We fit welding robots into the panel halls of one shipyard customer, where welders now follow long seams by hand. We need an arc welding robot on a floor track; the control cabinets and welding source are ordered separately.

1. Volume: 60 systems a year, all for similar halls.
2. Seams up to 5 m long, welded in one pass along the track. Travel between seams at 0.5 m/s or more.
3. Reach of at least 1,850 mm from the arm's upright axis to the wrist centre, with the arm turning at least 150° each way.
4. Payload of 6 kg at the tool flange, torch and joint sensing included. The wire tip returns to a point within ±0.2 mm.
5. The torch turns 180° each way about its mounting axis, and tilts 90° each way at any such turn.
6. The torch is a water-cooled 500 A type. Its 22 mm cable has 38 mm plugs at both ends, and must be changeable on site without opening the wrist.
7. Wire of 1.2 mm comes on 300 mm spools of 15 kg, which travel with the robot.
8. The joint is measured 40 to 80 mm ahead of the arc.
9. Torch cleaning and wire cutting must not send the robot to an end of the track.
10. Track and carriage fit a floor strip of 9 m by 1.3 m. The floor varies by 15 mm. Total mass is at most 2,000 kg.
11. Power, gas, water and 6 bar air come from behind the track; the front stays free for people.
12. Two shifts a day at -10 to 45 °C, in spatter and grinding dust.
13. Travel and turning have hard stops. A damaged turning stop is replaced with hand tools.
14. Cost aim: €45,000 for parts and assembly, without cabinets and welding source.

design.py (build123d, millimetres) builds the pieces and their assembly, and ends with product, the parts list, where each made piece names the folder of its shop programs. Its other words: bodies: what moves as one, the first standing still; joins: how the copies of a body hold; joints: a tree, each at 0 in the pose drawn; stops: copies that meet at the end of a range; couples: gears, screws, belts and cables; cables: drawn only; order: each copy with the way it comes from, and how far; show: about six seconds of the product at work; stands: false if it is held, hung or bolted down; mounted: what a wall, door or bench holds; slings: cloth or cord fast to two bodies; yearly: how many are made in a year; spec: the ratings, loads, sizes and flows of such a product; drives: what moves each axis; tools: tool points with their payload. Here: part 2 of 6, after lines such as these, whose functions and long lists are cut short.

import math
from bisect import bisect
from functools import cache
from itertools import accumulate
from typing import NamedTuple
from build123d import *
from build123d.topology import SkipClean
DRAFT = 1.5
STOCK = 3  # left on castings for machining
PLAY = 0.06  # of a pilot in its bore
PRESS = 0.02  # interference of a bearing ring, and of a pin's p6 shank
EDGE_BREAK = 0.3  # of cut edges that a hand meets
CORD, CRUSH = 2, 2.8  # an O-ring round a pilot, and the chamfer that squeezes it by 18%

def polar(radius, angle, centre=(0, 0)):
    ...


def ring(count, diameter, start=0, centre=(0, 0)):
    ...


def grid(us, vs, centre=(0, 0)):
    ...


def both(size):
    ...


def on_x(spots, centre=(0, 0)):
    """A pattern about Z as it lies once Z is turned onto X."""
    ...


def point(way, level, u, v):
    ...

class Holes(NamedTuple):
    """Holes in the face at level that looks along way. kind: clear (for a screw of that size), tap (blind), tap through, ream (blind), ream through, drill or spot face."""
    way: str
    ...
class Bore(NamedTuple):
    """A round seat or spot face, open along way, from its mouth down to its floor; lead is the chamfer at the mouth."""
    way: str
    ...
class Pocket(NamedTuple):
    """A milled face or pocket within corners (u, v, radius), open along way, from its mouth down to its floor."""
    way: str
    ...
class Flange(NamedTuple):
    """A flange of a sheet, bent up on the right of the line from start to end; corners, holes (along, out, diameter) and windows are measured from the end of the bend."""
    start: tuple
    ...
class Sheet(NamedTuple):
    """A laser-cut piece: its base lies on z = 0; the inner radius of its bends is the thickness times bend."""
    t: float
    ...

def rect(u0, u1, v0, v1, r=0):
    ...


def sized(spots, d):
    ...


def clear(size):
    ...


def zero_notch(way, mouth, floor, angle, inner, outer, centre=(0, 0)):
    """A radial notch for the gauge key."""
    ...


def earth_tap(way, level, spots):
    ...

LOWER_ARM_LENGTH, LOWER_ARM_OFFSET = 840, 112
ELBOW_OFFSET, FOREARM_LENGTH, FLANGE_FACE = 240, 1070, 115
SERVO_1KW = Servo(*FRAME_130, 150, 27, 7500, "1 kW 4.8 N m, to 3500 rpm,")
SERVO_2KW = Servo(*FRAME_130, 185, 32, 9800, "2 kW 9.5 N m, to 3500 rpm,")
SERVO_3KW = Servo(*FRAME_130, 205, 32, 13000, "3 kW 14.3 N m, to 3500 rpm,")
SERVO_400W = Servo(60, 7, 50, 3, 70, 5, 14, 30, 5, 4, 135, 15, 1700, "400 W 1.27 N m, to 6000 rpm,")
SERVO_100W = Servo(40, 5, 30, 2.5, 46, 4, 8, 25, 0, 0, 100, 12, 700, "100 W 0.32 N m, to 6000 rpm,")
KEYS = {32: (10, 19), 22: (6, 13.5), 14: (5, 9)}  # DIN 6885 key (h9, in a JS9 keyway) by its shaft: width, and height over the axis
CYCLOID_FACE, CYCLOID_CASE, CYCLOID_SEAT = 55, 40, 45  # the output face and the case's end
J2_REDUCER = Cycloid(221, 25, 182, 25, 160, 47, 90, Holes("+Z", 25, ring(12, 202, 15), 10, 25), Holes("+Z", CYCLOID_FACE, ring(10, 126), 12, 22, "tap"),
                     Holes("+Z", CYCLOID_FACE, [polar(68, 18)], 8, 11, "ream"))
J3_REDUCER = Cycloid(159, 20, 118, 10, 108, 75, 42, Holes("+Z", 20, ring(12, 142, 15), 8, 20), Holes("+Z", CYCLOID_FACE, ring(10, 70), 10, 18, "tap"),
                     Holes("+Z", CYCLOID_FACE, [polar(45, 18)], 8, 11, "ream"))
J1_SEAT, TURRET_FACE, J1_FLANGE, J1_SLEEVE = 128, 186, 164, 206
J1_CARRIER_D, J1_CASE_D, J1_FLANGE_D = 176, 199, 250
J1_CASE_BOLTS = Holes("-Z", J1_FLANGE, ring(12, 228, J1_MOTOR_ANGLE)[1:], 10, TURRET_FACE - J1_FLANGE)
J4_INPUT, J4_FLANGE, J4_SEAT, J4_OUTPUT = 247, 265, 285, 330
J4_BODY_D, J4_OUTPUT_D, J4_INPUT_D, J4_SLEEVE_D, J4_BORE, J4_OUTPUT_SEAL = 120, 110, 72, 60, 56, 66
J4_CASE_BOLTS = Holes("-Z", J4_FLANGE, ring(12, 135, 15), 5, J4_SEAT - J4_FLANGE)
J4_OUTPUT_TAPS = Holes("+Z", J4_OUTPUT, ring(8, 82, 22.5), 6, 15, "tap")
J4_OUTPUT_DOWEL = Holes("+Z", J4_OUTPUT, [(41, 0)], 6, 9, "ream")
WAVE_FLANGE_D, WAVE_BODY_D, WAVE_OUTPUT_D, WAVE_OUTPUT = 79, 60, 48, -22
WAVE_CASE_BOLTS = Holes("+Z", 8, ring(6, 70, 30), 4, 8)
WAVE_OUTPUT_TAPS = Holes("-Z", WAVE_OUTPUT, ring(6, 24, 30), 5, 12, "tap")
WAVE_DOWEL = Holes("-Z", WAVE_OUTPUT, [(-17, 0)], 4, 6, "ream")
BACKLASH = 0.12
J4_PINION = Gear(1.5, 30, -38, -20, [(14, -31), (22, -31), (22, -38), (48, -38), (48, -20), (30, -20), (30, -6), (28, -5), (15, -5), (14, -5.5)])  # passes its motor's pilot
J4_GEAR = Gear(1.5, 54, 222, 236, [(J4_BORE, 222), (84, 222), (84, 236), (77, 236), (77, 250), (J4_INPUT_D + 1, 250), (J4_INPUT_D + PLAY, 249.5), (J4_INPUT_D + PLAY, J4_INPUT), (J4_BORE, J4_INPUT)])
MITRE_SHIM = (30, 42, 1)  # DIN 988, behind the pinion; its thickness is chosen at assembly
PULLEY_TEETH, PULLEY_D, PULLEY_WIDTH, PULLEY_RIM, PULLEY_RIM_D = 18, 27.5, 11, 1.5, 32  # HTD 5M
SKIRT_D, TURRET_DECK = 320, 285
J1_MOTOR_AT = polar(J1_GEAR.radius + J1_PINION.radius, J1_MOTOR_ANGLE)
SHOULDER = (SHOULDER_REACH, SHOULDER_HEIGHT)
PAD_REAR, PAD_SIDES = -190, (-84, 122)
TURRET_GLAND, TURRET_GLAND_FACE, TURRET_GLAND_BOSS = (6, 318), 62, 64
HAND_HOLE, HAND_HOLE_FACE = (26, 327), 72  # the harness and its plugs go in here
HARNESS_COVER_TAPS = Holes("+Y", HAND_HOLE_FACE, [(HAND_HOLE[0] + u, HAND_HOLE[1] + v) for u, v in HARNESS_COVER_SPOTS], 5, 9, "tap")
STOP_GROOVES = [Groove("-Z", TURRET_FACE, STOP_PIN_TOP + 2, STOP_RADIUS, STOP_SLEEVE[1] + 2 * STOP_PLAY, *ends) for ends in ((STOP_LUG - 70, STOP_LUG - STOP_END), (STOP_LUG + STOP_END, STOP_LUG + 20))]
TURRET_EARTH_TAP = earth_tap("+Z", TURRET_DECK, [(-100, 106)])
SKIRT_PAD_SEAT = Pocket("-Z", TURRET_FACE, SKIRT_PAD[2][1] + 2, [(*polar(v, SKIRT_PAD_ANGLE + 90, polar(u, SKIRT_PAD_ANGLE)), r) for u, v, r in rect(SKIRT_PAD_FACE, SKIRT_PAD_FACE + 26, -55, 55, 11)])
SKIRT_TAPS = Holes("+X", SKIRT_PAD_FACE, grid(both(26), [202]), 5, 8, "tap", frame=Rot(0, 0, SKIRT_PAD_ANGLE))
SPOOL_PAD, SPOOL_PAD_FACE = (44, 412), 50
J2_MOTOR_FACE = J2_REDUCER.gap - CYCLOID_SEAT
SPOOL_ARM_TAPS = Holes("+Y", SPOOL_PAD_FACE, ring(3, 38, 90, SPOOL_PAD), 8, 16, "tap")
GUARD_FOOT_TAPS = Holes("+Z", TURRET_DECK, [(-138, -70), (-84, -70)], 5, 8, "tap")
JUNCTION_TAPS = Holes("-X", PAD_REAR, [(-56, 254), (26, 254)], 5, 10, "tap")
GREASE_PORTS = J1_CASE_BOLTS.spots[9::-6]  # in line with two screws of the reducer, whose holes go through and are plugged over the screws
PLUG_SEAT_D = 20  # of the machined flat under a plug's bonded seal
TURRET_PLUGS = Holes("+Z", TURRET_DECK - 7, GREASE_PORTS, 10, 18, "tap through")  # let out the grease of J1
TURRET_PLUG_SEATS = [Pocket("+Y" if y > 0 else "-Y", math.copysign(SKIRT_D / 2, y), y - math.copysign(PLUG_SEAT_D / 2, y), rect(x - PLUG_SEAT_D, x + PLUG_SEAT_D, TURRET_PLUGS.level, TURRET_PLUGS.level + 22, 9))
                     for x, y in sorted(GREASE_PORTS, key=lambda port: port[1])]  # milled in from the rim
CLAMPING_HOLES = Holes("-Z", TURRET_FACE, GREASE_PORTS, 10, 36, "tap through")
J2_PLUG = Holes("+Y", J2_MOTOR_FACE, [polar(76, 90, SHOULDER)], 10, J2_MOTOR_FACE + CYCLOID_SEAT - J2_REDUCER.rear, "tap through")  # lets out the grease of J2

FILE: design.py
TURRET_CUTS = dict(
    underside=Bore("-Z", TURRET_FACE - 2 * STOCK, TURRET_FACE, SKIRT_D + 10),
    case_seat=Bore("-Z", TURRET_FACE, TURRET_FACE + 18, J1_CASE_D + PLAY, lead=CRUSH),
    bearing_seat=Bore("-Z", 262, 280, 90 + PRESS, lead=0.5),  # the outer ring slides in, and floats by 1
    ring_relief=Bore("-Z", 280, 281, 85), seal_seat=Bore("-Z", 281, 290, 75), tube_bore=Bore("-Z", 290, 302, 64),
    case_taps=Holes("-Z", TURRET_FACE, [spot for spot in J1_CASE_BOLTS.spots if spot not in GREASE_PORTS], 10, 21, "tap"), clamping_holes=CLAMPING_HOLES,
    motor_pad=Pocket("+Z", TURRET_DECK + 3 * STOCK, TURRET_DECK, [(PAD_REAR - 20, PAD_SIDES[0] - 6, 10), (-51, PAD_SIDES[0] - 6, 10), (-51, PAD_SIDES[1] + 18, 10), (PAD_REAR - 20, PAD_SIDES[1] + 18, 10)]),
    motor_pilot=Bore("+Z", TURRET_DECK, TURRET_DECK - 7, SERVO_2KW.pilot + PLAY, J1_MOTOR_AT, CRUSH), pinion_way=Bore("+Z", TURRET_DECK - 7, 260, 68, J1_MOTOR_AT),
    motor_taps=Holes("+Z", TURRET_DECK, ring(4, SERVO_2KW.circle, 45, J1_MOTOR_AT), 8, 15, "tap"), guard_taps=GUARD_FOOT_TAPS,
    right_plug_seat=TURRET_PLUG_SEATS[0], left_plug_seat=TURRET_PLUG_SEATS[1], grease=TURRET_PLUGS,
    reducer_face=Bore("-Y", -CYCLOID_SEAT - STOCK, -CYCLOID_SEAT, 232, SHOULDER),
    reducer_seat=Bore("-Y", -CYCLOID_SEAT, J2_REDUCER.rear + 1 - CYCLOID_SEAT, J2_REDUCER.body + PLAY, SHOULDER, CRUSH),
    reducer_taps=Holes("-Y", -CYCLOID_SEAT, ring(12, 202, 15, SHOULDER), 10, 19, "tap"),
    right_face=Bore("-Y", -80, -TURRET_GLAND_FACE, 50, TURRET_GLAND), right_gland=Holes("-Y", -TURRET_GLAND_FACE, [TURRET_GLAND], 32, 34, "tap through", fine=1.5),
    j2_motor_face=Bore("+Y", 34, J2_MOTOR_FACE, 176, SHOULDER), j2_motor_pilot=Bore("+Y", J2_MOTOR_FACE, -22, SERVO_3KW.pilot + PLAY, SHOULDER, CRUSH),
    j2_motor_taps=Holes("+Y", J2_MOTOR_FACE, ring(4, SERVO_3KW.circle, 45, SHOULDER), 8, 15, "tap"), j2_plug=J2_PLUG,
    spool_pad=Bore("+Y", SPOOL_PAD_FACE + STOCK, SPOOL_PAD_FACE, 70, SPOOL_PAD), spool_taps=SPOOL_ARM_TAPS,
    cover_face=Pocket("+Y", HAND_HOLE_FACE + STOCK, HAND_HOLE_FACE, rect(HAND_HOLE[0] - 82, HAND_HOLE[0] + 82, 288, 374, 11)), cover_taps=HARNESS_COVER_TAPS,
    stop_groove_1=STOP_GROOVES[0], stop_groove_2=STOP_GROOVES[1], earth_tap=TURRET_EARTH_TAP, skirt_pad=SKIRT_PAD_SEAT, skirt_taps=SKIRT_TAPS,
    j1_zero=zero_notch("-Z", TURRET_FACE, TURRET_FACE + 10, 90, 156, 169), j2_zero=zero_notch("-Y", -CYCLOID_SEAT, 12 - CYCLOID_SEAT, 0, 108, 130, SHOULDER),
    rear_face=Pocket("-X", PAD_REAR - 2 * STOCK, PAD_REAR, rect(PAD_SIDES[0] - 12, PAD_SIDES[1] + 12, 200, 300)), junction_taps=JUNCTION_TAPS)
MOTOR_GUARD = Sheet(3, rect(-150, -60, -82, -57), sized(GUARD_FOOT_TAPS.spots, clear(5)), flanges=[Flange((-60, -57), (-150, -57), [(0, 0), (90, 0), (90, 50, 4), (0, 93, 4)])])
SPOOL_AT, SPOOL_D, SPOOL_WIDTH, SPOOL_BORE = (-55, 712), 300, 100, 52  # S300 spool
SPOOL_TAB = ((84, 890), (178, 877))
SPOOL_TAB_WIDTH = math.dist(*SPOOL_TAB)
SPOOL_TAB_ANGLE = math.degrees(math.atan2(SPOOL_TAB[1][1] - SPOOL_TAB[0][1], SPOOL_TAB[1][0] - SPOOL_TAB[0][0]))
SPOOL_NECK = [(*polar(3, SPOOL_TAB_ANGLE - 90, end), 10) for end in SPOOL_TAB]  # its edges run square into the bend
SPOOL_ARM = Sheet(8, [(-78, 378, 20), (-12, 378, 20), (44, 485, 60), (92, 545, 40), (108, 745, 60), SPOOL_NECK[1], SPOOL_TAB[1], SPOOL_TAB[0], SPOOL_NECK[0], (22, 775, 60), (12, 570, 40), (-78, 450, 40)],
                  sized([(-x, z) for x, z in SPOOL_ARM_TAPS.spots], clear(8)) + [(-SPOOL_AT[0], SPOOL_AT[1], clear(16))], bend=1.5,
                  flanges=[Flange(SPOOL_TAB[1], SPOOL_TAB[0], [(0, 0), (SPOOL_TAB_WIDTH, 0), (SPOOL_TAB_WIDTH, 70, 10), (0, 70, 10)], [(24, 42, 16.5)])])

# ---------------------------------------------------------------- lower arm

# along; front, back; inner, outer; fullness; parting
LOWER_ARM = [(x, y0, y1, -52, 52, 4.5, 0) for x, y0, y1 in (
    (-125, -125, 125), (45, -117, 128), (95, -90, 132), (170, -58, 137), (274, -38, 144), (407, -29, 151), (540, -31, 159), (643, -41, 149), (721, -60, 130), (790, -89, 109), (940, -100, 100))]
LOWER_ARM_ENDS, LOWER_ARM_WALL = dict(start=(125, "z"), end=(100, "z")), 8
ELBOW = (LOWER_ARM_LENGTH, 0)
HUB_SEAT, HUB_FLOOR = CYCLOID_SEAT + CYCLOID_FACE - LOWER_ARM_OFFSET, 12
SHOULDER_RECESS = [(-97, -97, 96), (50, -97, 70), (160, -18, 14), (160, 86, 14), (40, 97, 200), (-97, 97, 96)]
ELBOW_RECESS = [(912, 72, 71), (790, 72, 100), (672, 86, 14), (672, -8, 14), (800, -72, 70), (912, -72, 71)]
CLIP_SPOTS, CLIP_FACE, CLIP_SPAN = [(208, 61), (406, 61), (600, 53)], 55, 36
CLIP_TAPS = Holes("+Z", CLIP_FACE, [(x, y + v) for x, y in CLIP_SPOTS for v in both(CLIP_SPAN / 2)], 4, 14, "tap through")
J2_BOLTS = Holes("+Z", HUB_FLOOR, J2_REDUCER.output_taps.spots, 12, HUB_FLOOR - HUB_SEAT)
J3_BOLTS = Holes("+Z", HUB_FLOOR, [(ELBOW[0] + u, v) for u, v in J3_REDUCER.output_taps.spots], 10, HUB_FLOOR - HUB_SEAT)
DIMPLE_D, DIMPLE_DEPTH = 28, 3  # cast into both sides of each hub
HUB_PLUG_SEATS = [Bore("+Z", HUB_FLOOR - DIMPLE_DEPTH, HUB_FLOOR - DIMPLE_DEPTH - 2, PLUG_SEAT_D, hub) for hub in ((0, 0), ELBOW)]
HUB_PLUGS = Holes("+Z", HUB_PLUG_SEATS[0].floor, [seat.centre for seat in HUB_PLUG_SEATS], 10, HUB_PLUG_SEATS[0].floor - HUB_SEAT - DIMPLE_DEPTH, "tap through")  # let grease in, and a key at the motor's draw screw
ARM_DOWELS = Holes("-Z", HUB_SEAT, [*J2_REDUCER.dowel.spots, *((ELBOW[0] + u, v) for u, v in J3_REDUCER.dowel.spots)], 8, HUB_FLOOR + STOCK - HUB_SEAT, "ream through")
ARM_EARTH_TAP = earth_tap("+Z", HUB_FLOOR, [(6, 34)])
# A twin clamp inside each end of the arm holds the welding hose and the harness's conduit clear of the opening's edge, which has a rubber trim. One screw draws it shut, and onto a cast pad
CONDUIT_D, TWIN_CLAMP_SPOTS, TWIN_CLAMP, TWIN_CLAMP_PITCH, TWIN_CLAMP_PAD = 36, [(182, 38), (650, 38)], (30, 92, 46), 46, 40
TWIN_CLAMP_BOLTS = Holes("+Z", LOWER_ARM[0][4], TWIN_CLAMP_SPOTS, 6, LOWER_ARM[0][4] - TWIN_CLAMP_PAD)
TRIM_LENGTH = 62
LOWER_ARM_CUTS = dict(
    j2_seat=Bore("-Z", HUB_SEAT - 4, HUB_SEAT, J2_REDUCER.output + PLAY, lead=0.5), j3_seat=Bore("-Z", HUB_SEAT - 4, HUB_SEAT, J3_REDUCER.output + PLAY, ELBOW, 0.5),
    j2_floor=Bore("+Z", HUB_FLOOR + STOCK, HUB_FLOOR, 152), j3_floor=Bore("+Z", HUB_FLOOR + STOCK, HUB_FLOOR, 88, ELBOW),
    j2_bolts=J2_BOLTS, j3_bolts=J3_BOLTS, grease=HUB_PLUGS, clip_taps=CLIP_TAPS, dowels=ARM_DOWELS, earth_tap=ARM_EARTH_TAP, clamp_bolts=TWIN_CLAMP_BOLTS,
    j2_plug_seat=HUB_PLUG_SEATS[0], j3_plug_seat=HUB_PLUG_SEATS[1],
    j2_zero=zero_notch("-Z", -40, -28, -90, 109, 128), j3_zero=zero_notch("-Z", -49, -37, 45, 80, 104, ELBOW))

# ---------------------------------------------------------------- elbow housing

ELBOW_WALL = 8
GUSSET = [(-100, -100, 100, -28, 42, 6, 0), (55, -88, 104, -30, 42, 6, 0), (130, -34, 112, -34, 43, 5, 0), (210, 36, 127, -37, 44, 4, 0), (275, 94, 165, -38, 44, 4, 0), (345, 156, 215, -34, 38, 3, 0)]
BARREL_REAR, NOSE_END = 210, 375
BARREL = [(BARREL_REAR - 8, 126, 350, -110, 110, 2.8, 0), (290, 128, 349, -110, 110, 2.8, 0), (305, 136, 343, -104, 104, 2.5, 0), (326, 150, 330, -90, 90, 2, 0), (NOSE_END + 8, 151, 329, -89, 89, 2, 0)]
J4_AXIS = (ELBOW_OFFSET, 0)
J4_MOTOR_ANGLE = 45  # seen along the forearm, from its left side toward its top
J4_MOTOR_SPOT = polar(J4_GEAR.radius + J4_PINION.radius, J4_MOTOR_ANGLE)
J3_MOTOR_FACE = CYCLOID_SEAT - J3_REDUCER.gap
ELBOW_GLAND, ELBOW_GLAND_FACES = (210, 100), (62, -40)
# A web joins both glands' bosses to the barrel, where the neck carries the forearm; its flanks run out into the barrel's underside
GLAND_WEB_REAR, GLAND_WEB_FRONT, GLAND_WEB_TOP = BARREL_REAR - 2 * STOCK, 240, 150
GLAND_WEB_RIGHT, GLAND_WEB_LEFT = ELBOW_GLAND_FACES[0] - 1, ELBOW_GLAND_FACES[1] - STOCK
GLAND_WEB = [(186, 118), ELBOW_GLAND, (GLAND_WEB_FRONT, ELBOW_GLAND[1]), (GLAND_WEB_FRONT, GLAND_WEB_TOP), (GLAND_WEB_REAR, GLAND_WEB_TOP), (GLAND_WEB_REAR, 134)]
GLAND_WEB_FLANKS = [(96, GLAND_WEB_LEFT), (126, GLAND_WEB_LEFT), (152, -69), (152, 83), (130, GLAND_WEB_RIGHT), (96, GLAND_WEB_RIGHT)]
FEEDER_PAD = (114, 60)
FEED_RAMP, FEED_RAMP_WIDTH = [(80, -60), (122, -60), (122, -17), (80, 0)], 44  # inside, from the hub of J3 to that pad, which it feeds as the casting freezes
FEEDER_PLATE_TAPS = Holes("-Z", ELBOW_GLAND_FACES[1], ring(3, 42, 90, FEEDER_PAD), 8, 17, "tap")
REAR_PLATE_T = 10
REAR_PLATE_BOLTS = Holes("-Z", BARREL_REAR - REAR_PLATE_T, ring(6, 190, J4_MOTOR_ANGLE + 30), 6, REAR_PLATE_T)
REAR_PLATE = [(-104, -104, 86), (104, -104, 86), (104, 104, 62), (-104, 104, 86)]
REAR_PLATE_DOWELS = Holes("-Z", BARREL_REAR - REAR_PLATE_T, ring(2, 190, J4_MOTOR_ANGLE + 60), 6, REAR_PLATE_T, "ream through")  # a dowel and a diamond pin fix the gears' centre distance, and centre the seal
J4_TUBE_D, J4_TUBE_BORE, J4_SEAL = 55, 52, (55, 65, 7)
J4_ZERO = (0, 81)  # at zero, a gauge pin passes here through forearm and hub into the nose
J4_PLUGS = Holes("-Z", BARREL_REAR - REAR_PLATE_T, ring(3, 124, J4_MOTOR_ANGLE)[1:], 10, REAR_PLATE_T, "tap through")  # grease in and out
REAR_PLATE_CUTS = dict(
    seal_seat=Bore("-Z", BARREL_REAR - REAR_PLATE_T, BARREL_REAR - 3, J4_SEAL[1], lead=0.5), tube_way=Bore("-Z", BARREL_REAR - 3, BARREL_REAR, J4_TUBE_D + 3), dowels=REAR_PLATE_DOWELS,
    motor_pilot=Bore("-Z", BARREL_REAR - REAR_PLATE_T, BARREL_REAR, SERVO_400W.pilot + PLAY, J4_MOTOR_SPOT, 0.5), bolts=REAR_PLATE_BOLTS, grease=J4_PLUGS,
    motor_taps=Holes("-Z", BARREL_REAR - REAR_PLATE_T, ring(4, SERVO_400W.circle, J4_MOTOR_ANGLE + 45, J4_MOTOR_SPOT), 5, REAR_PLATE_T, "tap through"))
ELBOW_CLIP, ELBOW_CLIP_FACE = (262, 0), 354
ELBOW_PLUG = Holes("+Z", 92, [(346, 228)], 10, 30, "tap through")  # drains what passes the output seal of J4
J3_PLUG = Holes("-X", GUSSET[0][0], [(0, 2)], 10, 16, "tap")  # lets out the grease of J3
NOSE_HOLES = Holes("+X", NOSE_END, on_x(ring(3, 160, 30), J4_AXIS), 10, 12, "tap")  # go on into the gear room: screws hold the casting on its nose here while J4's seat is milled. Plugs close them
EYE_TAP = Holes("+Y", 346, [(335, 0)], 10, 16, "tap")  # takes a lifting eye; a plug closes it
ELBOW_SPARE_TAPS = [Holes("+Z", level, [spot], 5, 9, kind) for level, spot, kind in ((42, (112, -8), "tap through"), (43.5, (250, 106), "tap through"), (105, (297, 249), "tap"))]  # for a user's brackets; screws close them
ELBOW_CUTS = dict(
    reducer_face=Bore("+Z", CYCLOID_SEAT + STOCK, CYCLOID_SEAT, 172),
    reducer_seat=Bore("+Z", CYCLOID_SEAT, CYCLOID_SEAT - J3_REDUCER.rear - 1, J3_REDUCER.body + PLAY, lead=CRUSH),
    reducer_taps=J3_REDUCER.case_bolts._replace(level=CYCLOID_SEAT, depth=18, kind="tap"),
    right_face=Bore("+Z", ELBOW_GLAND_FACES[0] + STOCK, ELBOW_GLAND_FACES[0], 60, ELBOW_GLAND), right_gland=Holes("+Z", ELBOW_GLAND_FACES[0], [ELBOW_GLAND], 32, 44, "tap through", fine=1.5),
    plug_face=Bore("+Z", ELBOW_PLUG.level + STOCK, ELBOW_PLUG.level, 28, ELBOW_PLUG.spots[0]), drain=ELBOW_PLUG,
    grease_way=J3_PLUG._replace(size=J3_PLUG.drill, depth=48, kind="drill"), grease=J3_PLUG,
    motor_face=Bore("-Z", J3_MOTOR_FACE - STOCK, J3_MOTOR_FACE, 178), motor_pilot=Bore("-Z", J3_MOTOR_FACE, CYCLOID_SEAT - J3_REDUCER.rear, SERVO_1KW.pilot + PLAY, lead=CRUSH),
    motor_taps=Holes("-Z", J3_MOTOR_FACE, SERVO_1KW.bolts.spots, 8, 16, "tap"),
    left_face=Bore("-Z", ELBOW_GLAND_FACES[1] - 4 * STOCK, ELBOW_GLAND_FACES[1], 50, ELBOW_GLAND), left_gland=Holes("-Z", ELBOW_GLAND_FACES[1], [ELBOW_GLAND], 32, 28, "tap through", fine=1.5),
    feeder_pad=Bore("-Z", ELBOW_GLAND_FACES[1] - STOCK, ELBOW_GLAND_FACES[1], 76, FEEDER_PAD), feeder_taps=FEEDER_PLATE_TAPS,
    rear_face=Pocket("-X", BARREL_REAR - 2 * STOCK, BARREL_REAR, rect(134, 372, -130, 130, 10)),
    pinion_room=Bore("-X", BARREL_REAR, BARREL_REAR + 32, 60, on_x([J4_MOTOR_SPOT], J4_AXIS)[0]),
    unit_face=Bore("-X", J4_SEAT - STOCK, J4_SEAT, 149, J4_AXIS), unit_seat=Bore("-X", J4_SEAT, 310, J4_BODY_D + PLAY, J4_AXIS, CRUSH),
    unit_taps=Holes("-X", J4_SEAT, on_x(J4_CASE_BOLTS.spots, J4_AXIS), 5, 12, "tap"), plate_taps=Holes("-X", BARREL_REAR, on_x(REAR_PLATE_BOLTS.spots, J4_AXIS), 6, 12, "tap"),
    nose_face=Bore("+X", NOSE_END + 2 * STOCK, NOSE_END, 190, J4_AXIS), nose_taps=NOSE_HOLES, nose_ways=NOSE_HOLES._replace(size=NOSE_HOLES.drill, depth=NOSE_END - J4_SEAT + STOCK + 1, kind="drill"),
    clip_pad=Bore("+Y", ELBOW_CLIP_FACE + STOCK, ELBOW_CLIP_FACE, 64, ELBOW_CLIP), clip_taps=Holes("+Y", ELBOW_CLIP_FACE, grid([0], both(CLIP_SPAN / 2), ELBOW_CLIP), 4, 8, "tap"),
    eye_face=Bore("+Y", EYE_TAP.level + STOCK + 1, EYE_TAP.level, 30, EYE_TAP.spots[0]), eye_tap=EYE_TAP,
    plate_dowels=Holes("-X", BARREL_REAR, on_x(REAR_PLATE_DOWELS.spots, J4_AXIS), 6, 9, "ream"),
    j3_zero=zero_notch("+Z", CYCLOID_SEAT, CYCLOID_SEAT - 12, 135, 81, 104), j4_zero=Holes("+X", NOSE_END, on_x([J4_ZERO], J4_AXIS), 8, 10, "ream"),
    **{f"spare_face_{k}": Holes("+Z", tap.level + 6, tap.spots, 12, 6, "spot face") for k, tap in enumerate(ELBOW_SPARE_TAPS, 1)},
    **{f"spare_tap_{k}": tap for k, tap in enumerate(ELBOW_SPARE_TAPS, 1)})
FEEDER_BOX = (-120, 40, 186, 312)  # rear, front, bottom, top
FEEDER_MOTOR = (-40, 250)
FEEDER_TAPS = Holes("-Z", ELBOW_GLAND_FACES[1], grid((-104, 24), (202, 296)), 6, 12, "tap")
FEEDER_CLAMP_AT, FEEDER_CLAMP_HALF, FEEDER_CLAMP_SPAN = (-96, 380), 29, 52  # a DIN 3015 clamp takes the hose's pull off the feeder
FEEDER_HOSE = (FEEDER_CLAMP_AT[0], ELBOW_GLAND_FACES[1] + FEEDER_CLAMP_HALF)
FEEDER_PLATE = Sheet(15, [(80, 30, 14), (148, 30, 14), (148, 110, 30), (44, 235, 30), (44, 314, 10), (-20, 314, 20), (-56, 398, 10), (-136, 398, 10), (-136, 184, 10), (10, 184, 30), (80, 100, 30)], [(*FEEDER_MOTOR, 76)])
COUPLER_AT, COUPLER_SPAN = (70, 158), 48  # the four leads of the wrist unplug here
FEEDER_CLAMP_TAPS = Holes("+Z", FEEDER_PLATE.t, grid(both(FEEDER_CLAMP_SPAN / 2), [0], FEEDER_CLAMP_AT), 6, FEEDER_PLATE.t, "tap through")
FEEDER_PLATE_CUTS = [Holes("-Z", 0, grid(both(COUPLER_SPAN / 2), [0], COUPLER_AT), 4, 9, "tap"), FEEDER_CLAMP_TAPS,
                     *(Holes("-Z", 0, taps.spots, taps.size, FEEDER_PLATE.t) for taps in (FEEDER_PLATE_TAPS, FEEDER_TAPS))]
# The torch cable's way is 40 wide from the feeder to the torch, so that it is drawn in with its plugs on
TORCH_BORE, TORCH_CABLE_D, TORCH_PLUG_D, TORCH_PLUG_LENGTH, TORCH_PLUG_THREAD = 40, 22, 38, 40, (24, 1.5, 16)
FEEDER_STUB, FEEDER_OUTLET = 34, FEEDER_BOX[1] + 26

# ---------------------------------------------------------------- forearm

HUB_FACE, HUB_WEB, HUB_SPIGOT = 392, 342, 108
FOREARM_BOLT_SPOTS = grid(both(60), both(60)) + grid(both(84), [0])
HUB_TUBE_SEAT, J4_TUBE_FLANGE = Bore("+Z", HUB_WEB, J4_OUTPUT, 58, lead=CRUSH), (96, 10)

J4_HUB = [(HUB_TUBE_SEAT.d, J4_OUTPUT), (J4_OUTPUT_D + PLAY, J4_OUTPUT), (J4_OUTPUT_D + PLAY, J4_OUTPUT - 2.5), (111, J4_OUTPUT - 3), (124, J4_OUTPUT - 3), (124, NOSE_END + 2), (182, NOSE_END + 2), (184, NOSE_END + 3),
          (184, HUB_FACE - 1), (182, HUB_FACE), (HUB_SPIGOT, HUB_FACE), (HUB_SPIGOT, HUB_FACE + 3), (HUB_SPIGOT - 2, HUB_FACE + 4), (98, HUB_FACE + 4), (98, HUB_WEB),
          (HUB_TUBE_SEAT.d + 2 * CRUSH, HUB_WEB), (HUB_TUBE_SEAT.d, HUB_WEB - CRUSH)]
HUB_BOLTS = Holes("+Z", HUB_WEB, J4_OUTPUT_TAPS.spots, 6, HUB_WEB - J4_OUTPUT)
HUB_TAPS = Holes("+Z", HUB_FACE, FOREARM_BOLT_SPOTS, 8, HUB_FACE - NOSE_END - 2, "tap through")
HUB_OUTPUT_DOWEL = Holes("-Z", J4_OUTPUT, J4_OUTPUT_DOWEL.spots, 6, HUB_WEB - J4_OUTPUT, "ream through")
HUB_DOWEL, HUB_ZERO = (Holes("+Z", HUB_FACE, [spot], d, HUB_FACE - NOSE_END - 2, "ream through") for spot, d in (((0, -75), 6), (J4_ZERO, 8)))
HUB_CUTS = [HUB_BOLTS, HUB_TAPS, HUB_OUTPUT_DOWEL, HUB_DOWEL, HUB_ZERO]
J4_TUBE_REAR, J4_TUBE_FRONT = 196, HUB_WEB + J4_TUBE_FLANGE[1]
J4_TUBE = [(J4_TUBE_BORE + 0.6, J4_TUBE_REAR), (J4_TUBE_D - 1, J4_TUBE_REAR), (J4_TUBE_D, J4_TUBE_REAR + 1.5), (J4_TUBE_D, HUB_WEB - 9), (HUB_TUBE_SEAT.d - 0.1, HUB_WEB - 6), (HUB_TUBE_SEAT.d - 0.1, HUB_WEB),
           (J4_TUBE_FLANGE[0], HUB_WEB), (J4_TUBE_FLANGE[0], J4_TUBE_FRONT), (J4_TUBE_BORE + 2, J4_TUBE_FRONT), (J4_TUBE_BORE, J4_TUBE_FRONT - 1), (J4_TUBE_BORE, J4_TUBE_REAR + 1)]
J4_TUBE_BOLTS = Holes("+Z", J4_TUBE_FRONT, HUB_BOLTS.spots, 6, J4_TUBE_FLANGE[1])  # the hub's screws hold it
J4_TUBE_TAPS = Holes("+Z", J4_TUBE_FRONT, ring(3, 61, 60), 4, 6, "tap")  # blind: the O-ring seats under them
# The guide tube lines that tube over its whole length and turns with it. Each lead of the wrist lies in a groove of its own, and a band grips them at each end:
# nothing rubs on them within J4, and they wind on the drum behind it from a slack loop.
GUIDE_TUBE_D, GUIDE_TUBE_START, GUIDE_DRUM, GUIDE_TUBE_END, GUIDE_FLANGE = J4_TUBE_BORE - 0.4, 140, 180, 385, J4_TUBE_FRONT + 5
LEAD_GROOVE, LEAD_RADIUS, LEAD_ANGLES = 4.2, 23.9, (-21, -7, 7, 21)
LEAD_BAND, LEAD_BAND_ZS, GUIDE_DRUM_D = (GUIDE_TUBE_D - 0.6, GUIDE_TUBE_D + 2, 4.8), (186, 372), 43.4
GUIDE_TUBE = [(TORCH_BORE, GUIDE_TUBE_START + 8), (TORCH_BORE + 1.5, GUIDE_TUBE_START + 3), (TORCH_BORE + 5, GUIDE_TUBE_START), (49, GUIDE_TUBE_START), (49, GUIDE_TUBE_START + 3), (GUIDE_DRUM_D, GUIDE_TUBE_START + 9),
              (GUIDE_DRUM_D, GUIDE_DRUM), (GUIDE_TUBE_D, GUIDE_DRUM + 4), (GUIDE_TUBE_D, J4_TUBE_FRONT), (70, J4_TUBE_FRONT), (70, GUIDE_FLANGE), (GUIDE_TUBE_D, GUIDE_FLANGE),
              (GUIDE_TUBE_D, GUIDE_TUBE_END), (TORCH_BORE + 1.5, GUIDE_TUBE_END), (TORCH_BORE, GUIDE_TUBE_END - 3)]
GUIDE_TUBE_BOLTS = Holes("+Z", GUIDE_FLANGE, J4_TUBE_TAPS.spots, 4, GUIDE_FLANGE - J4_TUBE_FRONT)
FOREARM_REAR = HUB_FACE - FOREARM_LENGTH
FOREARM_SEAT, FORK_ROOT = FOREARM_REAR + 16, -455
TUBE_SECTIONS = [(FOREARM_REAR + 8, 72, 35), (FORK_ROOT, 70, 32)]  # along, half width, corner
BELL = [(184, FOREARM_REAR - 2), (184, FOREARM_SEAT + 2), (174, FOREARM_SEAT + 14), (130, FOREARM_SEAT + 62)]
FORK_GAP, CHEEK_FLOOR, CHEEK_FACE, COVER_TOP, CHEEK_RADIUS, CHEEK_WALL = 51, 60, 78, 95, 53, 7
CHEEK = [(-474, -44, 16), (-362, -40, 120), (-258, -8, 200), (-130, -12, 200), (-11, -CHEEK_RADIUS, 52), (CHEEK_RADIUS, -CHEEK_RADIUS, 52), (CHEEK_RADIUS, 46, 52),
         (-190, 80, 600), (-330, 92, 400), (-474, 90, 16)]
MOTOR_BOX = (-464, -316, 25, 82)  # rear, front, floor, roof, inside
TUBE_CORE_END = FORK_ROOT - 21  # a full wall stays between the tube's hollow and the belt rooms
ROOT_RECESS, ROOT_RECESS_END = [(14, -50, 6), (14, 50, 6), (-44, 50, 8), (-60, 34, 8), (-60, -34, 8), (-44, -50, 8)], FORK_ROOT - 11  # cores the tube's end wall out to the thickness of its neighbours
MOTOR_HATCH, MOTOR_HATCH_FACE, MOTOR_COVER_SPOTS = (-389, 0), 96, grid(both(48), both(38))  # over the sockets of the wrist motors
MOTOR_COVER = Sheet(3, rect(-54, 54, -45, 45, 6), sized(MOTOR_COVER_SPOTS, clear(4)))
MOTOR_COVER_TAPS = Holes("+Y", MOTOR_HATCH_FACE, [(MOTOR_HATCH[0] + u, v) for u, v in MOTOR_COVER_SPOTS], 4, 8, "tap")
J5_ZERO = (-42, 0)  # at zero, a gauge pin passes here through the cheek into the wrist
WRIST_MOTOR_Y, BELT_LENGTHS = 53, {"J5": 825, "J6": 925}
WRIST_MOTOR_AT = {axis: (-math.sqrt(((length - 5 * PULLEY_TEETH) / 2) ** 2 - WRIST_MOTOR_Y ** 2), WRIST_MOTOR_Y) for axis, length in BELT_LENGTHS.items()}
MOTOR_PLATE_SPOTS = grid(both(38), [0])
MOTOR_PLATE = Sheet(5, rect(-47, 47, -26, 26, 5), [(0, 0, SERVO_100W.pilot + 0.2)], [rect(u - 5.25, u + 5.25, -2.75, 2.75, 2.7) for u, _ in MOTOR_PLATE_SPOTS])
MOTOR_PLATE_TAPS = Holes("+Z", MOTOR_PLATE.t, SERVO_100W.bolts.spots, 4, MOTOR_PLATE.t, "tap through")
PULLEY_Z = 75
COVER_BOSSES, COVER_EARS = [(-463, -32), (-464, 14), (-382, -31), (-300, 79), (-300, -11), (-170, 67), (-62, 52), (-62, -25)], grid([27], both(44))  # within the outline, and outside it
COVER_SPOTS = COVER_BOSSES + COVER_EARS
COVER_BOLTS = Holes("+Z", COVER_TOP, COVER_SPOTS, 4, COVER_TOP - CHEEK_FACE, sink=8)
FOREARM_CLIP, FOREARM_CLIP_FACE = (-520, 32), 94


def cheek_cuts(axis):
    """What is milled from one side of the forearm: the J5 drive lies in the upper cheek, the J6 drive in the lower."""
    way, s = ("+Z", 1) if axis == "J5" else ("-Z", -1)
    x, y = WRIST_MOTOR_AT[axis]
    notches = {f"notch_{k}": Pocket(way, s * 96, s * z, rect(FOREARM_SEAT, FOREARM_SEAT + 60, y0, y1, 6)) for k, (y0, y1, z) in enumerate(((47, 100, 52), (-100, -47, 52), (-13, 13, 76)), 1)}
    return dict(face=Pocket(way, s * (CHEEK_FACE + STOCK), s * CHEEK_FACE, rect(-478, 66, -66, 104)),
                unit_face=Bore(way, s * (CHEEK_FLOOR + STOCK), s * CHEEK_FLOOR, 86), unit_seat=Bore(way, s * CHEEK_FLOOR, s * (FORK_GAP - 1), WAVE_BODY_D + PLAY, lead=0.5),
                plate_face=Pocket(way, s * (CHEEK_FLOOR + STOCK), s * CHEEK_FLOOR, rect(x - 51, x + 51, y - 29, y + 27.5, 6.5)),
                unit_taps=Holes(way, s * CHEEK_FLOOR, WAVE_CASE_BOLTS.spots, 4, CHEEK_FLOOR - FORK_GAP + 1, "tap through"),
                plate_taps=Holes(way, s * CHEEK_FLOOR, [(x + u, y) for u, _ in MOTOR_PLATE_SPOTS], 5, CHEEK_FLOOR - FORK_GAP + 1, "tap through"),
                cover_taps=Holes(way, s * CHEEK_FACE, COVER_SPOTS, 4, 10, "tap"), **notches)


FOREARM_CUTS = dict(
    rear_face=Bore("-X", FOREARM_REAR - 2 * STOCK, FOREARM_REAR, 194), pilot=Bore("-X", FOREARM_REAR, FOREARM_REAR + 6, HUB_SPIGOT + PLAY, lead=1),
    bolts=Holes("-X", FOREARM_REAR, on_x(FOREARM_BOLT_SPOTS), 8, FOREARM_SEAT - FOREARM_REAR),
    clip_pad=Bore("+Z", FOREARM_CLIP_FACE + STOCK, FOREARM_CLIP_FACE, 60, FOREARM_CLIP), clip_taps=Holes("+Z", FOREARM_CLIP_FACE, grid([0], both(CLIP_SPAN / 2), FOREARM_CLIP), 4, 8, "tap"),
    dowel=Holes("-X", FOREARM_REAR, on_x(HUB_DOWEL.spots), 6, 9, "ream"), j4_zero=Holes("-X", FOREARM_REAR, on_x([J4_ZERO]), 8, FOREARM_SEAT - FOREARM_REAR, "ream through"),
    zero_notch=Pocket("+Y", 96, 75, rect(FOREARM_SEAT, FOREARM_SEAT + 60, -13, 13, 6)),
    j5_zero=Holes("+Z", CHEEK_FLOOR + STOCK, [J5_ZERO], 4, CHEEK_FLOOR + STOCK - FORK_GAP + 1, "ream through"),
    hatch_face=Pocket("+Y", MOTOR_HATCH_FACE + STOCK, MOTOR_HATCH_FACE, rect(MOTOR_HATCH[0] - 60, MOTOR_HATCH[0] + 60, -52, 52)), hatch_taps=MOTOR_COVER_TAPS)

# ---------------------------------------------------------------- wrist

WRIST_HALF, WRIST_D, NOSE_D, NOSE_FACE = 49, 94, 98, 75
WRIST_SEAT = CHEEK_FLOOR + WAVE_OUTPUT
NOTCH = (16, -20, 28)  # front, lower and upper face of the gap for the torch cable
ROLLER_RING = (60, 76, 8)  # crossed-roller bearing of the flange
SIDE_BEARING = (60, 78, 10)  # 6812
ROLLER_SEAT = NOSE_FACE - ROLLER_RING[2]
NOSE_RIM = NOSE_FACE - 0.1  # the roller ring stands over it, so that the retainer clamps the ring
FELT_RING, FELT_SEAT = (43.2, 50, 5), 20  # parts the mitre gears from the torch cable
GUIDE_D, GUIDE_MOUTH = TORCH_BORE + 4, NOTCH[0] - 0.5  # a plastic bush with a rounded mouth, over which the torch cable bends
CABLE_GUIDE = [(TORCH_BORE, GUIDE_MOUTH + 2.5), (TORCH_BORE + 0.6, GUIDE_MOUTH + 1), (TORCH_BORE + 2, GUIDE_MOUTH), (GUIDE_D - 0.6, GUIDE_MOUTH), (GUIDE_D + 0.08, GUIDE_MOUTH + 0.5), (GUIDE_D + 0.08, FELT_SEAT),
               (FELT_RING[1] - 1, FELT_SEAT), (FELT_RING[1] - 1, FELT_SEAT + 1), (GUIDE_D, FELT_SEAT + 1), (GUIDE_D, FELT_SEAT + 4), (TORCH_BORE + 1, FELT_SEAT + 4), (TORCH_BORE, FELT_SEAT + 3)]
GEAR_ROOM, PINION_FLOOR, KEY_WAY = 70, NOTCH[1] - 5, 30
RETAINER_FACE = 101
RETAINER = [(GEAR_ROOM, NOSE_FACE), (NOSE_D, NOSE_FACE), (NOSE_D, RETAINER_FACE - 1.5), (NOSE_D - 3, RETAINER_FACE), (76, RETAINER_FACE), (75, RETAINER_FACE - 0.5), (75, RETAINER_FACE - 8), (GEAR_ROOM, RETAINER_FACE - 8)]
RETAINER_BOLTS = Holes("+Z", RETAINER_FACE, ring(6, 88, 30), 3, RETAINER_FACE - NOSE_FACE, sink=13)
RETAINER_ZERO, FLANGE_ZERO = zero_notch("+Z", RETAINER_FACE, RETAINER_FACE - 4, 180, 41, 54), zero_notch("+Z", FLANGE_FACE, FLANGE_FACE - 9, 180, 36, 49)
MITRE_BACK, FLANGE_SHANK, FLANGE_LAND, FLANGE_PILOT, FLANGE_CIRCLE = 52, ROLLER_RING[0], 65, 60, 71
SPACER = [(FLANGE_SHANK + 0.05, MITRE_BACK), (FLANGE_SHANK + 6, MITRE_BACK), (FLANGE_SHANK + 6, ROLLER_SEAT), (FLANGE_SHANK + 0.05, ROLLER_SEAT)]  # ground to set the mesh
TOOL_FLANGE = [(TORCH_BORE, 49), (FLANGE_SHANK - 1, 49), (FLANGE_SHANK, 49.5), (FLANGE_SHANK, NOSE_FACE), (FLANGE_LAND - 1, NOSE_FACE), (FLANGE_LAND, NOSE_FACE + 1.5), (FLANGE_LAND, 103), (79, 103), (80, 103.5),
               (80, FLANGE_FACE - 0.5), (79, FLANGE_FACE), (FLANGE_PILOT + 1, FLANGE_FACE), (FLANGE_PILOT, FLANGE_FACE - 0.5), (FLANGE_PILOT, FLANGE_FACE - 5), (TORCH_BORE, FLANGE_FACE - 5)]
MITRE_TAPS = Holes("+Z", 48, ring(6, 50), 4, 10, "tap")
FLANGE_BOLTS = Holes("+Z", FLANGE_FACE - 5, MITRE_TAPS.spots, 4, FLANGE_FACE - 54, sink=19)
FLANGE_TAPS = Holes("+Z", FLANGE_FACE, ring(6, FLANGE_CIRCLE, 30), 5, 12, "tap through")
FLANGE_DOWEL = Holes("+Z", FLANGE_FACE, [(FLANGE_CIRCLE / 2, 0)], 5, 6, "ream")
MITRE_TOE, MITRE_WHEEL_TOE, MITRE_HUB = 1 - PINION_FLOOR, FELT_SEAT + 5, WRIST_SEAT - MITRE_SHIM[2]  # the front faces of pinion and wheel, and the pinion's back
MITRE_BOLTS = Holes("-Z", MITRE_TOE, WAVE_OUTPUT_TAPS.spots, 5, MITRE_HUB - MITRE_TOE, sink=5.5)
WRIST_BOLTS = Holes("-Z", NOTCH[2], WAVE_OUTPUT_TAPS.spots, 5, WRIST_SEAT - NOTCH[2])
WRIST_CUTS = dict(
    nose_face=Bore("+X", NOSE_FACE + 2 * STOCK, NOSE_RIM, NOSE_D + 8), roller_seat=Bore("+X", NOSE_RIM, ROLLER_SEAT, ROLLER_RING[1], lead=0.5),
    gear_room=Bore("+X", ROLLER_SEAT, MITRE_WHEEL_TOE, GEAR_ROOM), felt_room=Bore("+X", MITRE_WHEEL_TOE, FELT_SEAT, GEAR_ROOM - 5),
    cable_way=Bore("+X", FELT_SEAT, NOTCH[0] - 2, GUIDE_D), nose_taps=Holes("+X", NOSE_RIM, on_x(RETAINER_BOLTS.spots), 3, 9, "tap"),
    j5_face=Bore("+Z", WRIST_HALF + 2 * STOCK, WRIST_HALF, WRIST_D + 6), j5_room=Bore("+Z", WRIST_HALF, WRIST_SEAT + 2, WAVE_BODY_D + 3),
    j5_seat=Bore("+Z", WRIST_SEAT + 2, WRIST_SEAT, WAVE_OUTPUT_D + PLAY, lead=0.3),
    j6_face=Bore("-Z", -WRIST_HALF - 2 * STOCK, -WRIST_HALF, WRIST_D + 6), bearing_seat=Bore("-Z", -WRIST_HALF, SIDE_BEARING[2] - WRIST_HALF, SIDE_BEARING[1] - PRESS, lead=0.5),
    pinion_room=Bore("-Z", SIDE_BEARING[2] - WRIST_HALF, PINION_FLOOR, 73), key_way=Bore("-Z", PINION_FLOOR, NOTCH[1] + 2, KEY_WAY),
    screw_face=Pocket("-X", -WRIST_D / 2, NOTCH[0] - 0.5, rect(-30, 30, NOTCH[2] - 22, NOTCH[2], 9)), bolts=WRIST_BOLTS,
    dowel=Holes("+Z", WRIST_SEAT, WAVE_DOWEL.spots, 4, 6, "ream"), j5_zero=Holes("+Z", WRIST_HALF, [J5_ZERO], 4, 6, "ream"))

# ---------------------------------------------------------------- torch and sensor

MOUNT_FACE, BAR_X, BAR, BAR_END = FLANGE_FACE + 14, 68, 24, 300
MOUNT_SPIGOT, TORCH_PILOT = FLANGE_PILOT - PLAY, 50
TORCH_BOLTS = Holes("+Z", MOUNT_FACE + 6, ring(4, 78, 45), 4, 6)
MOUNT_BOLTS = Holes("+Z", MOUNT_FACE, FLANGE_TAPS.spots, 5, MOUNT_FACE - FLANGE_FACE, sink=6)
BAR_BOLTS = Holes("-Z", FLANGE_FACE, grid([BAR_X], both(6)), 5, MOUNT_FACE - FLANGE_FACE)
MOUNT = [(-45, -45, 44.9), (10, -45, 44), (BAR_X + 14, -14, 4), (BAR_X + 14, 14, 4), (10, 45, 44), (-45, 45, 44.9)]
MOUNT_CUTS = dict(cable_way=Bore("+Z", MOUNT_FACE, FLANGE_FACE - 4, TORCH_BORE), torch_pilot=Bore("+Z", MOUNT_FACE, MOUNT_FACE - 3, TORCH_PILOT + PLAY, lead=0.5), bolts=MOUNT_BOLTS,
                  torch_taps=Holes("+Z", MOUNT_FACE, TORCH_BOLTS.spots, 4, 9, "tap"), bar_bolts=BAR_BOLTS, dowel=Holes("-Z", FLANGE_FACE, FLANGE_DOWEL.spots, 5, 7, "ream"))
TORCH_BODY, TORCH_NUT, TORCH_NECK, NECK_D, NECK_BEND, NECK_RADIUS, NECK_ANGLE, NOZZLE = 212, 276, 330, 26, 548, 50, 45, 70  # body, nut, neck and bend: where each begins, from the wrist centre
SENSOR_AT, SENSOR_TILT = (165, 0, 256), 13
BAR_TAPS = Holes("-Y", -BAR / 2, grid([BAR_X], (214, 238, 262, 286)), 5, BAR, "tap through")
BAR_CUTS = [Holes("-Z", MOUNT_FACE, BAR_BOLTS.spots, 5, 14, "tap"), BAR_TAPS]
SENSOR = [(-42, -58, 5), (20, -58, 8), (42, -36, 8), (42, 58, 5), (-42, 58, 5)]
SENSOR_BACK, SENSOR_FLOOR, SENSOR_TOP, SENSOR_FRONT = -22, -16, 46, 58
SENSOR_LID_SPOTS = [(-38, -46), (-38, 46), (38, 46), (38, -28), (8, -54)]
SENSOR_LID = Sheet(3, SENSOR, sized(SENSOR_LID_SPOTS, clear(3)))
# The sensor's x lies across the seam, as the laser's line does, and its z along it. Camera and laser both lean toward the torch within the housing: with the wire square to the work,
# the laser's plane cuts the camera's axis on the work, 60 ahead of the arc and 415 from the window. The torch's neck hides the arc from the window.
CAMERA, CAMERA_LEAN, LASER_LEAN = 24, 12.2, 17.3
CAMERA_Z, LASER_Z, WINDOW_Z, LENS_Y = -6.5, 31.5, 11, 48  # where each passes the front, and where the lens ends
CAMERA_PLACE = Pos(0, SENSOR_FRONT - 3, CAMERA_Z) * Rot(-CAMERA_LEAN, 0, 0) * Pos(0, LENS_Y + 3 - SENSOR_FRONT, 0)  # of the lens's end
CAMERA_TAPS = Holes("+X", CAMERA / 2, grid((-44, -28), [0]), 3, 7, "tap")
SENSOR_SIDE, SENSOR_ROOM = 42, 34
CAMERA_BOLTS = Holes("+X", SENSOR_SIDE, [tuple((CAMERA_PLACE * mouth).position)[1:] for mouth in CAMERA_TAPS.mouths()], 3, SENSOR_SIDE - SENSOR_ROOM, sink=4.5)
CAMERA_BLOCK = (CAMERA / 2, SENSOR_ROOM, -48, -24, *both(8))  # stands between the camera and the housing's side
CAMERA_BLOCK_HOLES = Holes("+X", SENSOR_ROOM, CAMERA_TAPS.spots, 3, SENSOR_ROOM - CAMERA / 2)
DRIVER_AT, DRIVER_SIZE, DRIVER_HOLES = (-6, -27), (50, 30), grid(both(21), [0])
DRIVER_TAPS = Holes("-Z", SENSOR_BACK, [(DRIVER_AT[0] + u, DRIVER_AT[1] + v) for u, v in DRIVER_HOLES], 3, SENSOR_FLOOR - SENSOR_BACK, "tap through")
CLAMP_TAPS = Holes("-Z", SENSOR_BACK, grid([12], (24, 44)), 5, SENSOR_FLOOR - SENSOR_BACK, "tap through")
SHIELD_TAPS = Holes("+Y", SENSOR_FRONT, grid(both(38), both(20), (0, WINDOW_Z)), 3, 7, "tap")
SOCKET_AT = (-16, 14)
SENSOR_SOCKET = Holes("-Y", -SENSOR_FRONT, [SOCKET_AT], 16, 8, "tap through", fine=1.5)
WINDOW = rect(-13, 13, WINDOW_Z - 30, WINDOW_Z + 30, 4)
WINDOW_T, WINDOW_SEAT = 2, 2.8
WINDOW_GASKET = Sheet(1, rect(-12.8, 12.8, -29.8, 29.8, 4), windows=[rect(-9.5, 9.5, -27, 27, 2)])  # squeezed by a fifth
LASER_PORT = Holes("+Y", 2, [(0, 0)], 10, 10, "tap through", fine=1, frame=Pos(0, SENSOR_FRONT - WINDOW_SEAT, LASER_Z) * Rot(-LASER_LEAN, 0, 0))
SENSOR_CUTS = dict(
    room=Pocket("+Z", SENSOR_TOP, SENSOR_FLOOR, [(-34, -50, 9), (17, -50, 9), (34, -33, 9), (34, 50, 9), (-34, 50, 9)]), lid_taps=Holes("+Z", SENSOR_TOP, SENSOR_LID_SPOTS, 3, 8, "tap"),
    camera_bolts=CAMERA_BOLTS, board_taps=DRIVER_TAPS, clamp_taps=CLAMP_TAPS, window=Pocket("+Y", SENSOR_FRONT, SENSOR_FRONT - WINDOW_SEAT, WINDOW),
    camera_port=Holes("+Y", SENSOR_FRONT, [(0, CAMERA_Z)], 18, 9, "drill"), laser_port=LASER_PORT,
    shield_taps=SHIELD_TAPS, socket=SENSOR_SOCKET)
SHIELD = Sheet(1.5, rect(-42, 42, -SENSOR_TOP, 20), sized([(u, -v) for u, v in SHIELD_TAPS.spots], clear(3)), [rect(-9, 9, -WINDOW_Z - 27, -WINDOW_Z + 27, 3)],
               [Flange((-42, -SENSOR_TOP), (42, -SENSOR_TOP), [(0, 0), (84, 0), (76, 14, 3), (8, 14, 3)]),
                Flange((42, 20), (-42, 20), [(0, 0), (84, 0), (72, 20, 3), (12, 20, 3)])])  # the longer lip is on the torch's side
CLAMP_T = 5
CLAMP_HOLES = [polar(math.hypot(x - SENSOR_AT[0], z - SENSOR_AT[2]), math.degrees(math.atan2(x - SENSOR_AT[0], z - SENSOR_AT[2])) + SENSOR_TILT) for x, z in BAR_TAPS.spots[2:]]
CLAMP_SPARE_HOLES = [polar(pitch, SENSOR_TILT + 90, hole) for hole in CLAMP_HOLES for pitch in (15, 30)]  # they set the sensor nearer to the torch
CLAMP_BEND = SENSOR_BACK - 2 * CLAMP_T
SENSOR_CLAMP = Sheet(CLAMP_T, [(14, -106, 6), (64, -98, 6), (54, CLAMP_BEND), (14, CLAMP_BEND)], sized(CLAMP_HOLES + CLAMP_SPARE_HOLES, clear(5)), flanges=[
    Flange((54, CLAMP_BEND), (14, CLAMP_BEND), [(0, 0), (40, 0), (40, 32, 5), (0, 32, 5)], [(54 - y, x + BAR / 2 - CLAMP_T, clear(5)) for x, y in CLAMP_TAPS.spots])])


# ---------------------------------------------------------------- basic bodies


def outline(corners):
    """A closed wire in the XY plane through corners (x, y) or (x, y, radius)."""
    at, ends = [Vector(*c[:2]) for c in corners], []
    for k, corner in enumerate(corners):
        a, b = (at[k - 1] - at[k]).normalized(), (at[(k + 1) % len(at)] - at[k]).normalized()
        r, half = corner[2] if len(corner) > 2 else 0, math.radians(a.get_angle(b)) / 2
        ends.append((at[k] + a * r / math.tan(half), at[k] + (a + b).normalized() * (r / math.sin(half) - r) if r else None, at[k] + b * r / math.tan(half)))
    edges = []
    for (start, middle, end), following in zip(ends, ends[1:] + ends[:1]):
        edges += [Edge.make_three_point_arc(start, middle, end)] if middle is not None else []
        edges.append(Edge.make_line(end, following[0]))
    return Wire(edges)


def flat(corners, axis="Z", level=0, inset=0):
    """The face within corners, across that axis; its coordinates are the other two, in their order."""
    face = Face(outline(corners).offset_2d(-inset) if inset else outline(corners))
    plane = {"X": Plane.YZ.offset(level), "Y": Plane.XZ.offset(-level), "Z": Plane.XY.offset(level)}[axis]
    return face.moved(Location(plane))


def prism(corners, axis, start, end):
    return Solid.extrude(flat(corners, axis, start), point("+" + axis, end - start, 0, 0))


def block(x0, x1, y0, y1, z0, z1, r=0):
    return prism(rect(x0, x1, y0, y1, r), "Z", z0, z1)


def turned(section):
    """A section of corners (diameter, z), turned about Z."""
    corners = [(d / 2, 0, z) for k, (d, z) in enumerate(section) if (d, z) != section[k - 1]]
    return Solid.revolve(Face(Wire.make_polygon(corners)), 360, Axis.Z)


def rod(d, axis, start, end, centre=(0, 0), end_d=None):
    """A cylinder along an axis, or a cone if it has an end diameter."""
    plane = Plane(point("+" + axis, start, *centre), z_dir=point("+" + axis, end - start, 0, 0))
    return Solid.make_cone(d / 2, end_d / 2, abs(end - start), plane) if end_d else Solid.make_cylinder(d / 2, abs(end - start), plane)


def boss(d, axis, start, end, centre=(0, 0), draft=2 * DRAFT):
    """A cast boss that has diameter d at its end and widens toward its start."""
    return rod(d + 2 * abs(end - start) * math.tan(math.radians(draft)), axis, start, end, centre, d)


def drafted(corners, axis, level, *ends, inset=0, draft=DRAFT):
    """A block that narrows from the face within corners toward each of the ends."""
    halves = [Solid.extrude_taper(face if face.normal_at().dot(way) > 0 else -face, way, draft)
              for face, way in ((flat(corners, axis, level, inset), point("+" + axis, end - level, 0, 0)) for end in ends)]
    return halves[0].fuse(*halves[1:]) if halves[1:] else halves[0]


def core_print(d, axis, start, end, centre=(0, 0)):
    """A round print that lies in the parting and ends in a shallow cone."""
    length = abs(end - start)
    return turned([(0, 0), (d, 0), (d, length - d / 40 - 1), (0, length)]).moved(Location(Plane(point("+" + axis, start, *centre), z_dir=point("+" + axis, end - start, 0, 0))))


def machine(*features):
    """Cuts holes, seats and pockets from the part that is being built."""
    for feature in features:
        add(feature.tools(), mode=Mode.SUBTRACT)


def cut(*bodies):
    add(list(bodies), mode=Mode.SUBTRACT)


def pierced(corners, holes=(), windows=()):
    return Face(outline(corners), [Wire.make_circle(d / 2, Plane.XY.shift_origin((x, y, 0))) for x, y, d in holes] + [outline(w) for w in windows])


def flange_plane(sheet, flange):
    """The outer face of a flange where its bend ends: x runs along the bend, y back toward it, z into the sheet."""
    start, end = Vector(*flange.start), Vector(*flange.end)
    hinge = Axis(start + Vector(0, 0, sheet.t * (1 + sheet.bend)), start - end)
    along = (end - start).normalized()
    turn = lambda v: hinge.position + (v - hinge.position).rotate(hinge, flange.angle)
    return Plane(turn(start), x_dir=along, z_dir=turn(start + Vector(0, 0, 1)) - turn(start)), hinge


def flange_face(flange):
    flipped = lambda corners: [(c[0], -c[1], *c[2:]) for c in corners]
    return pierced(flipped(flange.corners), flipped(flange.holes), [flipped(window) for window in flange.windows])


def flange_holes(sheet, index, at):
    """The holes of a flange, on its inner face."""
    plane = flange_plane(sheet, sheet.flanges[index])[0]
    return [at * Location(plane) * Pos(u, -v, sheet.t) for u, v, _ in sheet.flanges[index].holes]


def cut_edges(part, sheet):
    """The edges where a sheet's outline meets its two skins."""
    planes = [Plane.XY, *(flange_plane(sheet, flange)[0] for flange in sheet.flanges)]
    flats = [face for face in part.faces().filter_by(GeomType.PLANE)
             if any(all(abs(plane.to_local_coords(Vector(corner)).Z - z) < 1e-4 for corner in face.vertices()) for plane in planes for z in (0, sheet.t))]
    rims = [edge for face in flats for edge in face.outer_wire().edges()]
    bends = [face for face in part.faces() if face.geom_type != GeomType.PLANE and any(edge in rims for edge in face.edges().filter_by(GeomType.LINE))]
    rims += [edge for face in bends for edge in face.edges()]
    return [edge for edge in rims if rims.count(edge) == 1]


def sheet_piece(sheet, *cuts, broken=False):
    with BuildPart() as piece:
        extrude(pierced(sheet.corners, sheet.holes, sheet.windows), sheet.t, dir=(0, 0, 1))
        for flange in sheet.flanges:
            plane, hinge = flange_plane(sheet, flange)
            edge = Face(Wire.make_polygon([(*flange.start, 0), (*flange.end, 0), (*flange.end, sheet.t), (*flange.start, sheet.t)]))
            revolve(edge, hinge, flange.angle)
            extrude(flange_face(flange).moved(Location(plane)), sheet.t, dir=plane.z_dir)
        if broken:
            chamfer(cut_edges(piece.part, sheet), EDGE_BREAK)
        machine(*cuts)
    return piece.part


def turned_piece(section, *cuts):
    with BuildPart() as piece:
        with BuildSketch(Plane.XZ):
            Polygon(*[(d / 2, z) for d, z in section], align=None)
        revolve(axis=Axis.Z)
        machine(*cuts)
    return piece.part


def tube_piece(side, wall, length, height=None):
    """A length of hollow section along X, about its middle; it is square unless it has a height."""
    with BuildPart() as tube:
        with BuildSketch(Plane.YZ):
            RectangleRounded(side, height or side, 2 * wall)
            RectangleRounded(side - 2 * wall, (height or side) - 2 * wall, wall, mode=Mode.SUBTRACT)
        extrude(amount=length / 2, both=True)
    return tube.part


def half_tooth(module, teeth, radius, backlash=BACKLASH):
    """Half the angle that an involute tooth of 20 degrees takes at a radius."""
    pitch, pressure = module * teeth / 2, math.radians(20)
    roll = math.acos(min(pitch * math.cos(pressure) / radius, 1))
    return math.degrees((math.pi * module / 2 - backlash) / 2 / pitch + math.tan(pressure) - pressure - math.tan(roll) + roll)


def toothed(gear):
    """The outline of a spur gear, with a tooth on +X."""
    root, tip, step = gear.radius - 1.25 * gear.module, gear.radius + gear.module, 360 / gear.teeth
    foot = max(root, gear.radius * math.cos(math.radians(20)))
    at = lambda r, tooth, side: Vector(*polar(r, tooth * step + side * half_tooth(gear.module, gear.teeth, r)))
    edges = []
    for k in range(gear.teeth):
        for side in (-1, 1):
            edges.append(Edge.make_three_point_arc(at(foot, k, side), at(gear.radius, k, side), at(tip, k, side)))
            edges += [Edge.make_line(at(root, k, side), at(foot, k, side))] if foot > root else []
        edges.append(Edge.make_three_point_arc(at(tip, k, -1), Vector(*polar(tip, k * step)), at(tip, k, 1)))
        edges.append(Edge.make_three_point_arc(at(root, k, 1), Vector(*polar(root, (k + 0.5) * step)), at(root, k + 1, -1)))
    return Face(Wire(edges))


def keyway(gear):
    """Width of a pinion's keyway, and its height over the axis."""
    width, height = KEYS[round(min(d for d, _ in gear.section))]
    return width, height + 0.3


def gear_piece(gear, *cuts):
    with BuildPart() as piece:
        add(turned(gear.section))
        with BuildSketch(Plane.XY.offset(gear.z0)):
            Circle(gear.radius + 2 * gear.module)
            add(toothed(gear), mode=Mode.SUBTRACT)
        extrude(amount=gear.z1 - gear.z0, mode=Mode.SUBTRACT)
        if cuts:
            machine(*cuts)
        else:
            width, height = keyway(gear)
            cut(block(0, height, *both(width / 2), gear.z0, 0))
    return piece.part


# ---------------------------------------------------------------- flowing bodies


def section(x, y0, y1, z0, z1, n, mid, slope, side):
    """The outline across X at x: y0 to y1 wide at height mid, z0 to z1 high. n: 2 an ellipse, 3 full, 6 nearly square; (above, below) if they differ. Both halves lean in from mid by slope, the draft."""
    y, half, edges = (y0 + y1) / 2, (y1 - y0) / 2, []
    for high, power in zip((z1 - mid, z0 - mid), n if isinstance(n, tuple) else (n, n)):
        if abs(high) < 1e-6:
            edges.append(Edge.make_line((x, y1, mid), (x, y0, mid)))
            continue
        lean = min(slope * abs(high), 0.6 * half)
        turns = [k * math.pi / 400 for k in range(401)]
        rise = [abs(math.sin(t)) ** (2 / power) if 0 < k < 400 else 0 for k, t in enumerate(turns)]
        fine = [Vector(x, y + (half - lean * r) * math.copysign(abs(math.cos(t)) ** (2 / power), math.cos(t)), mid + high * r) for t, r in zip(turns, rise)]
        run = [0, *accumulate((b - a).length for a, b in zip(fine, fine[1:]))]
        spots = [(bisect(run, s := run[-1] * k / 12) - 1, s) for k in range(1, 12)]
        points = [fine[0], *(fine[i] + (fine[i + 1] - fine[i]) * ((s - run[i]) / (run[i + 1] - run[i])) for i, s in spots), fine[-1]]
        ways = [Vector(0, -lean, way * high).normalized() * (run[-1] / 12) for way in (1, -1)]
        edges.append(Edge.make_spline(points, ways, parameters=list(range(13)), scale=False))
    return Wire([edges[side < 0], Edge.make_line((x, y0, mid), (x, y1, mid))] if side else edges)


def rounded(s, depth, how):
    """Rows that close the end s over depth: a "dome", a barrel about "y" or "z" (which narrows at its tip, for draft), or "flat" with an edge of that radius."""
    x, y0, y1, z0, z1, n, mid = s
    y, out = (y0 + y1) / 2, []
    for f in (0.12, 0.2, 0.3, 0.4, 0.5, 0.6, 0.7, 0.8, 0.87, 0.93, 0.97, 0.99, 1):
        fy, fz = {"dome": (f, f), "y": (1, f), "z": (f, 1 - (1 - f) ** 4 * 1.3), "flat": (1, 1)}[how]
        edge = abs(depth) * (1 - f) * (how == "flat")
        out.append((x + depth * (1 - math.sqrt(1 - f * f)), y + (y0 - y) * fy + edge, y + (y1 - y) * fy - edge, mid + (z0 - mid) * fz + edge, mid + (z1 - mid) * fz - edge, n, mid))
    return out
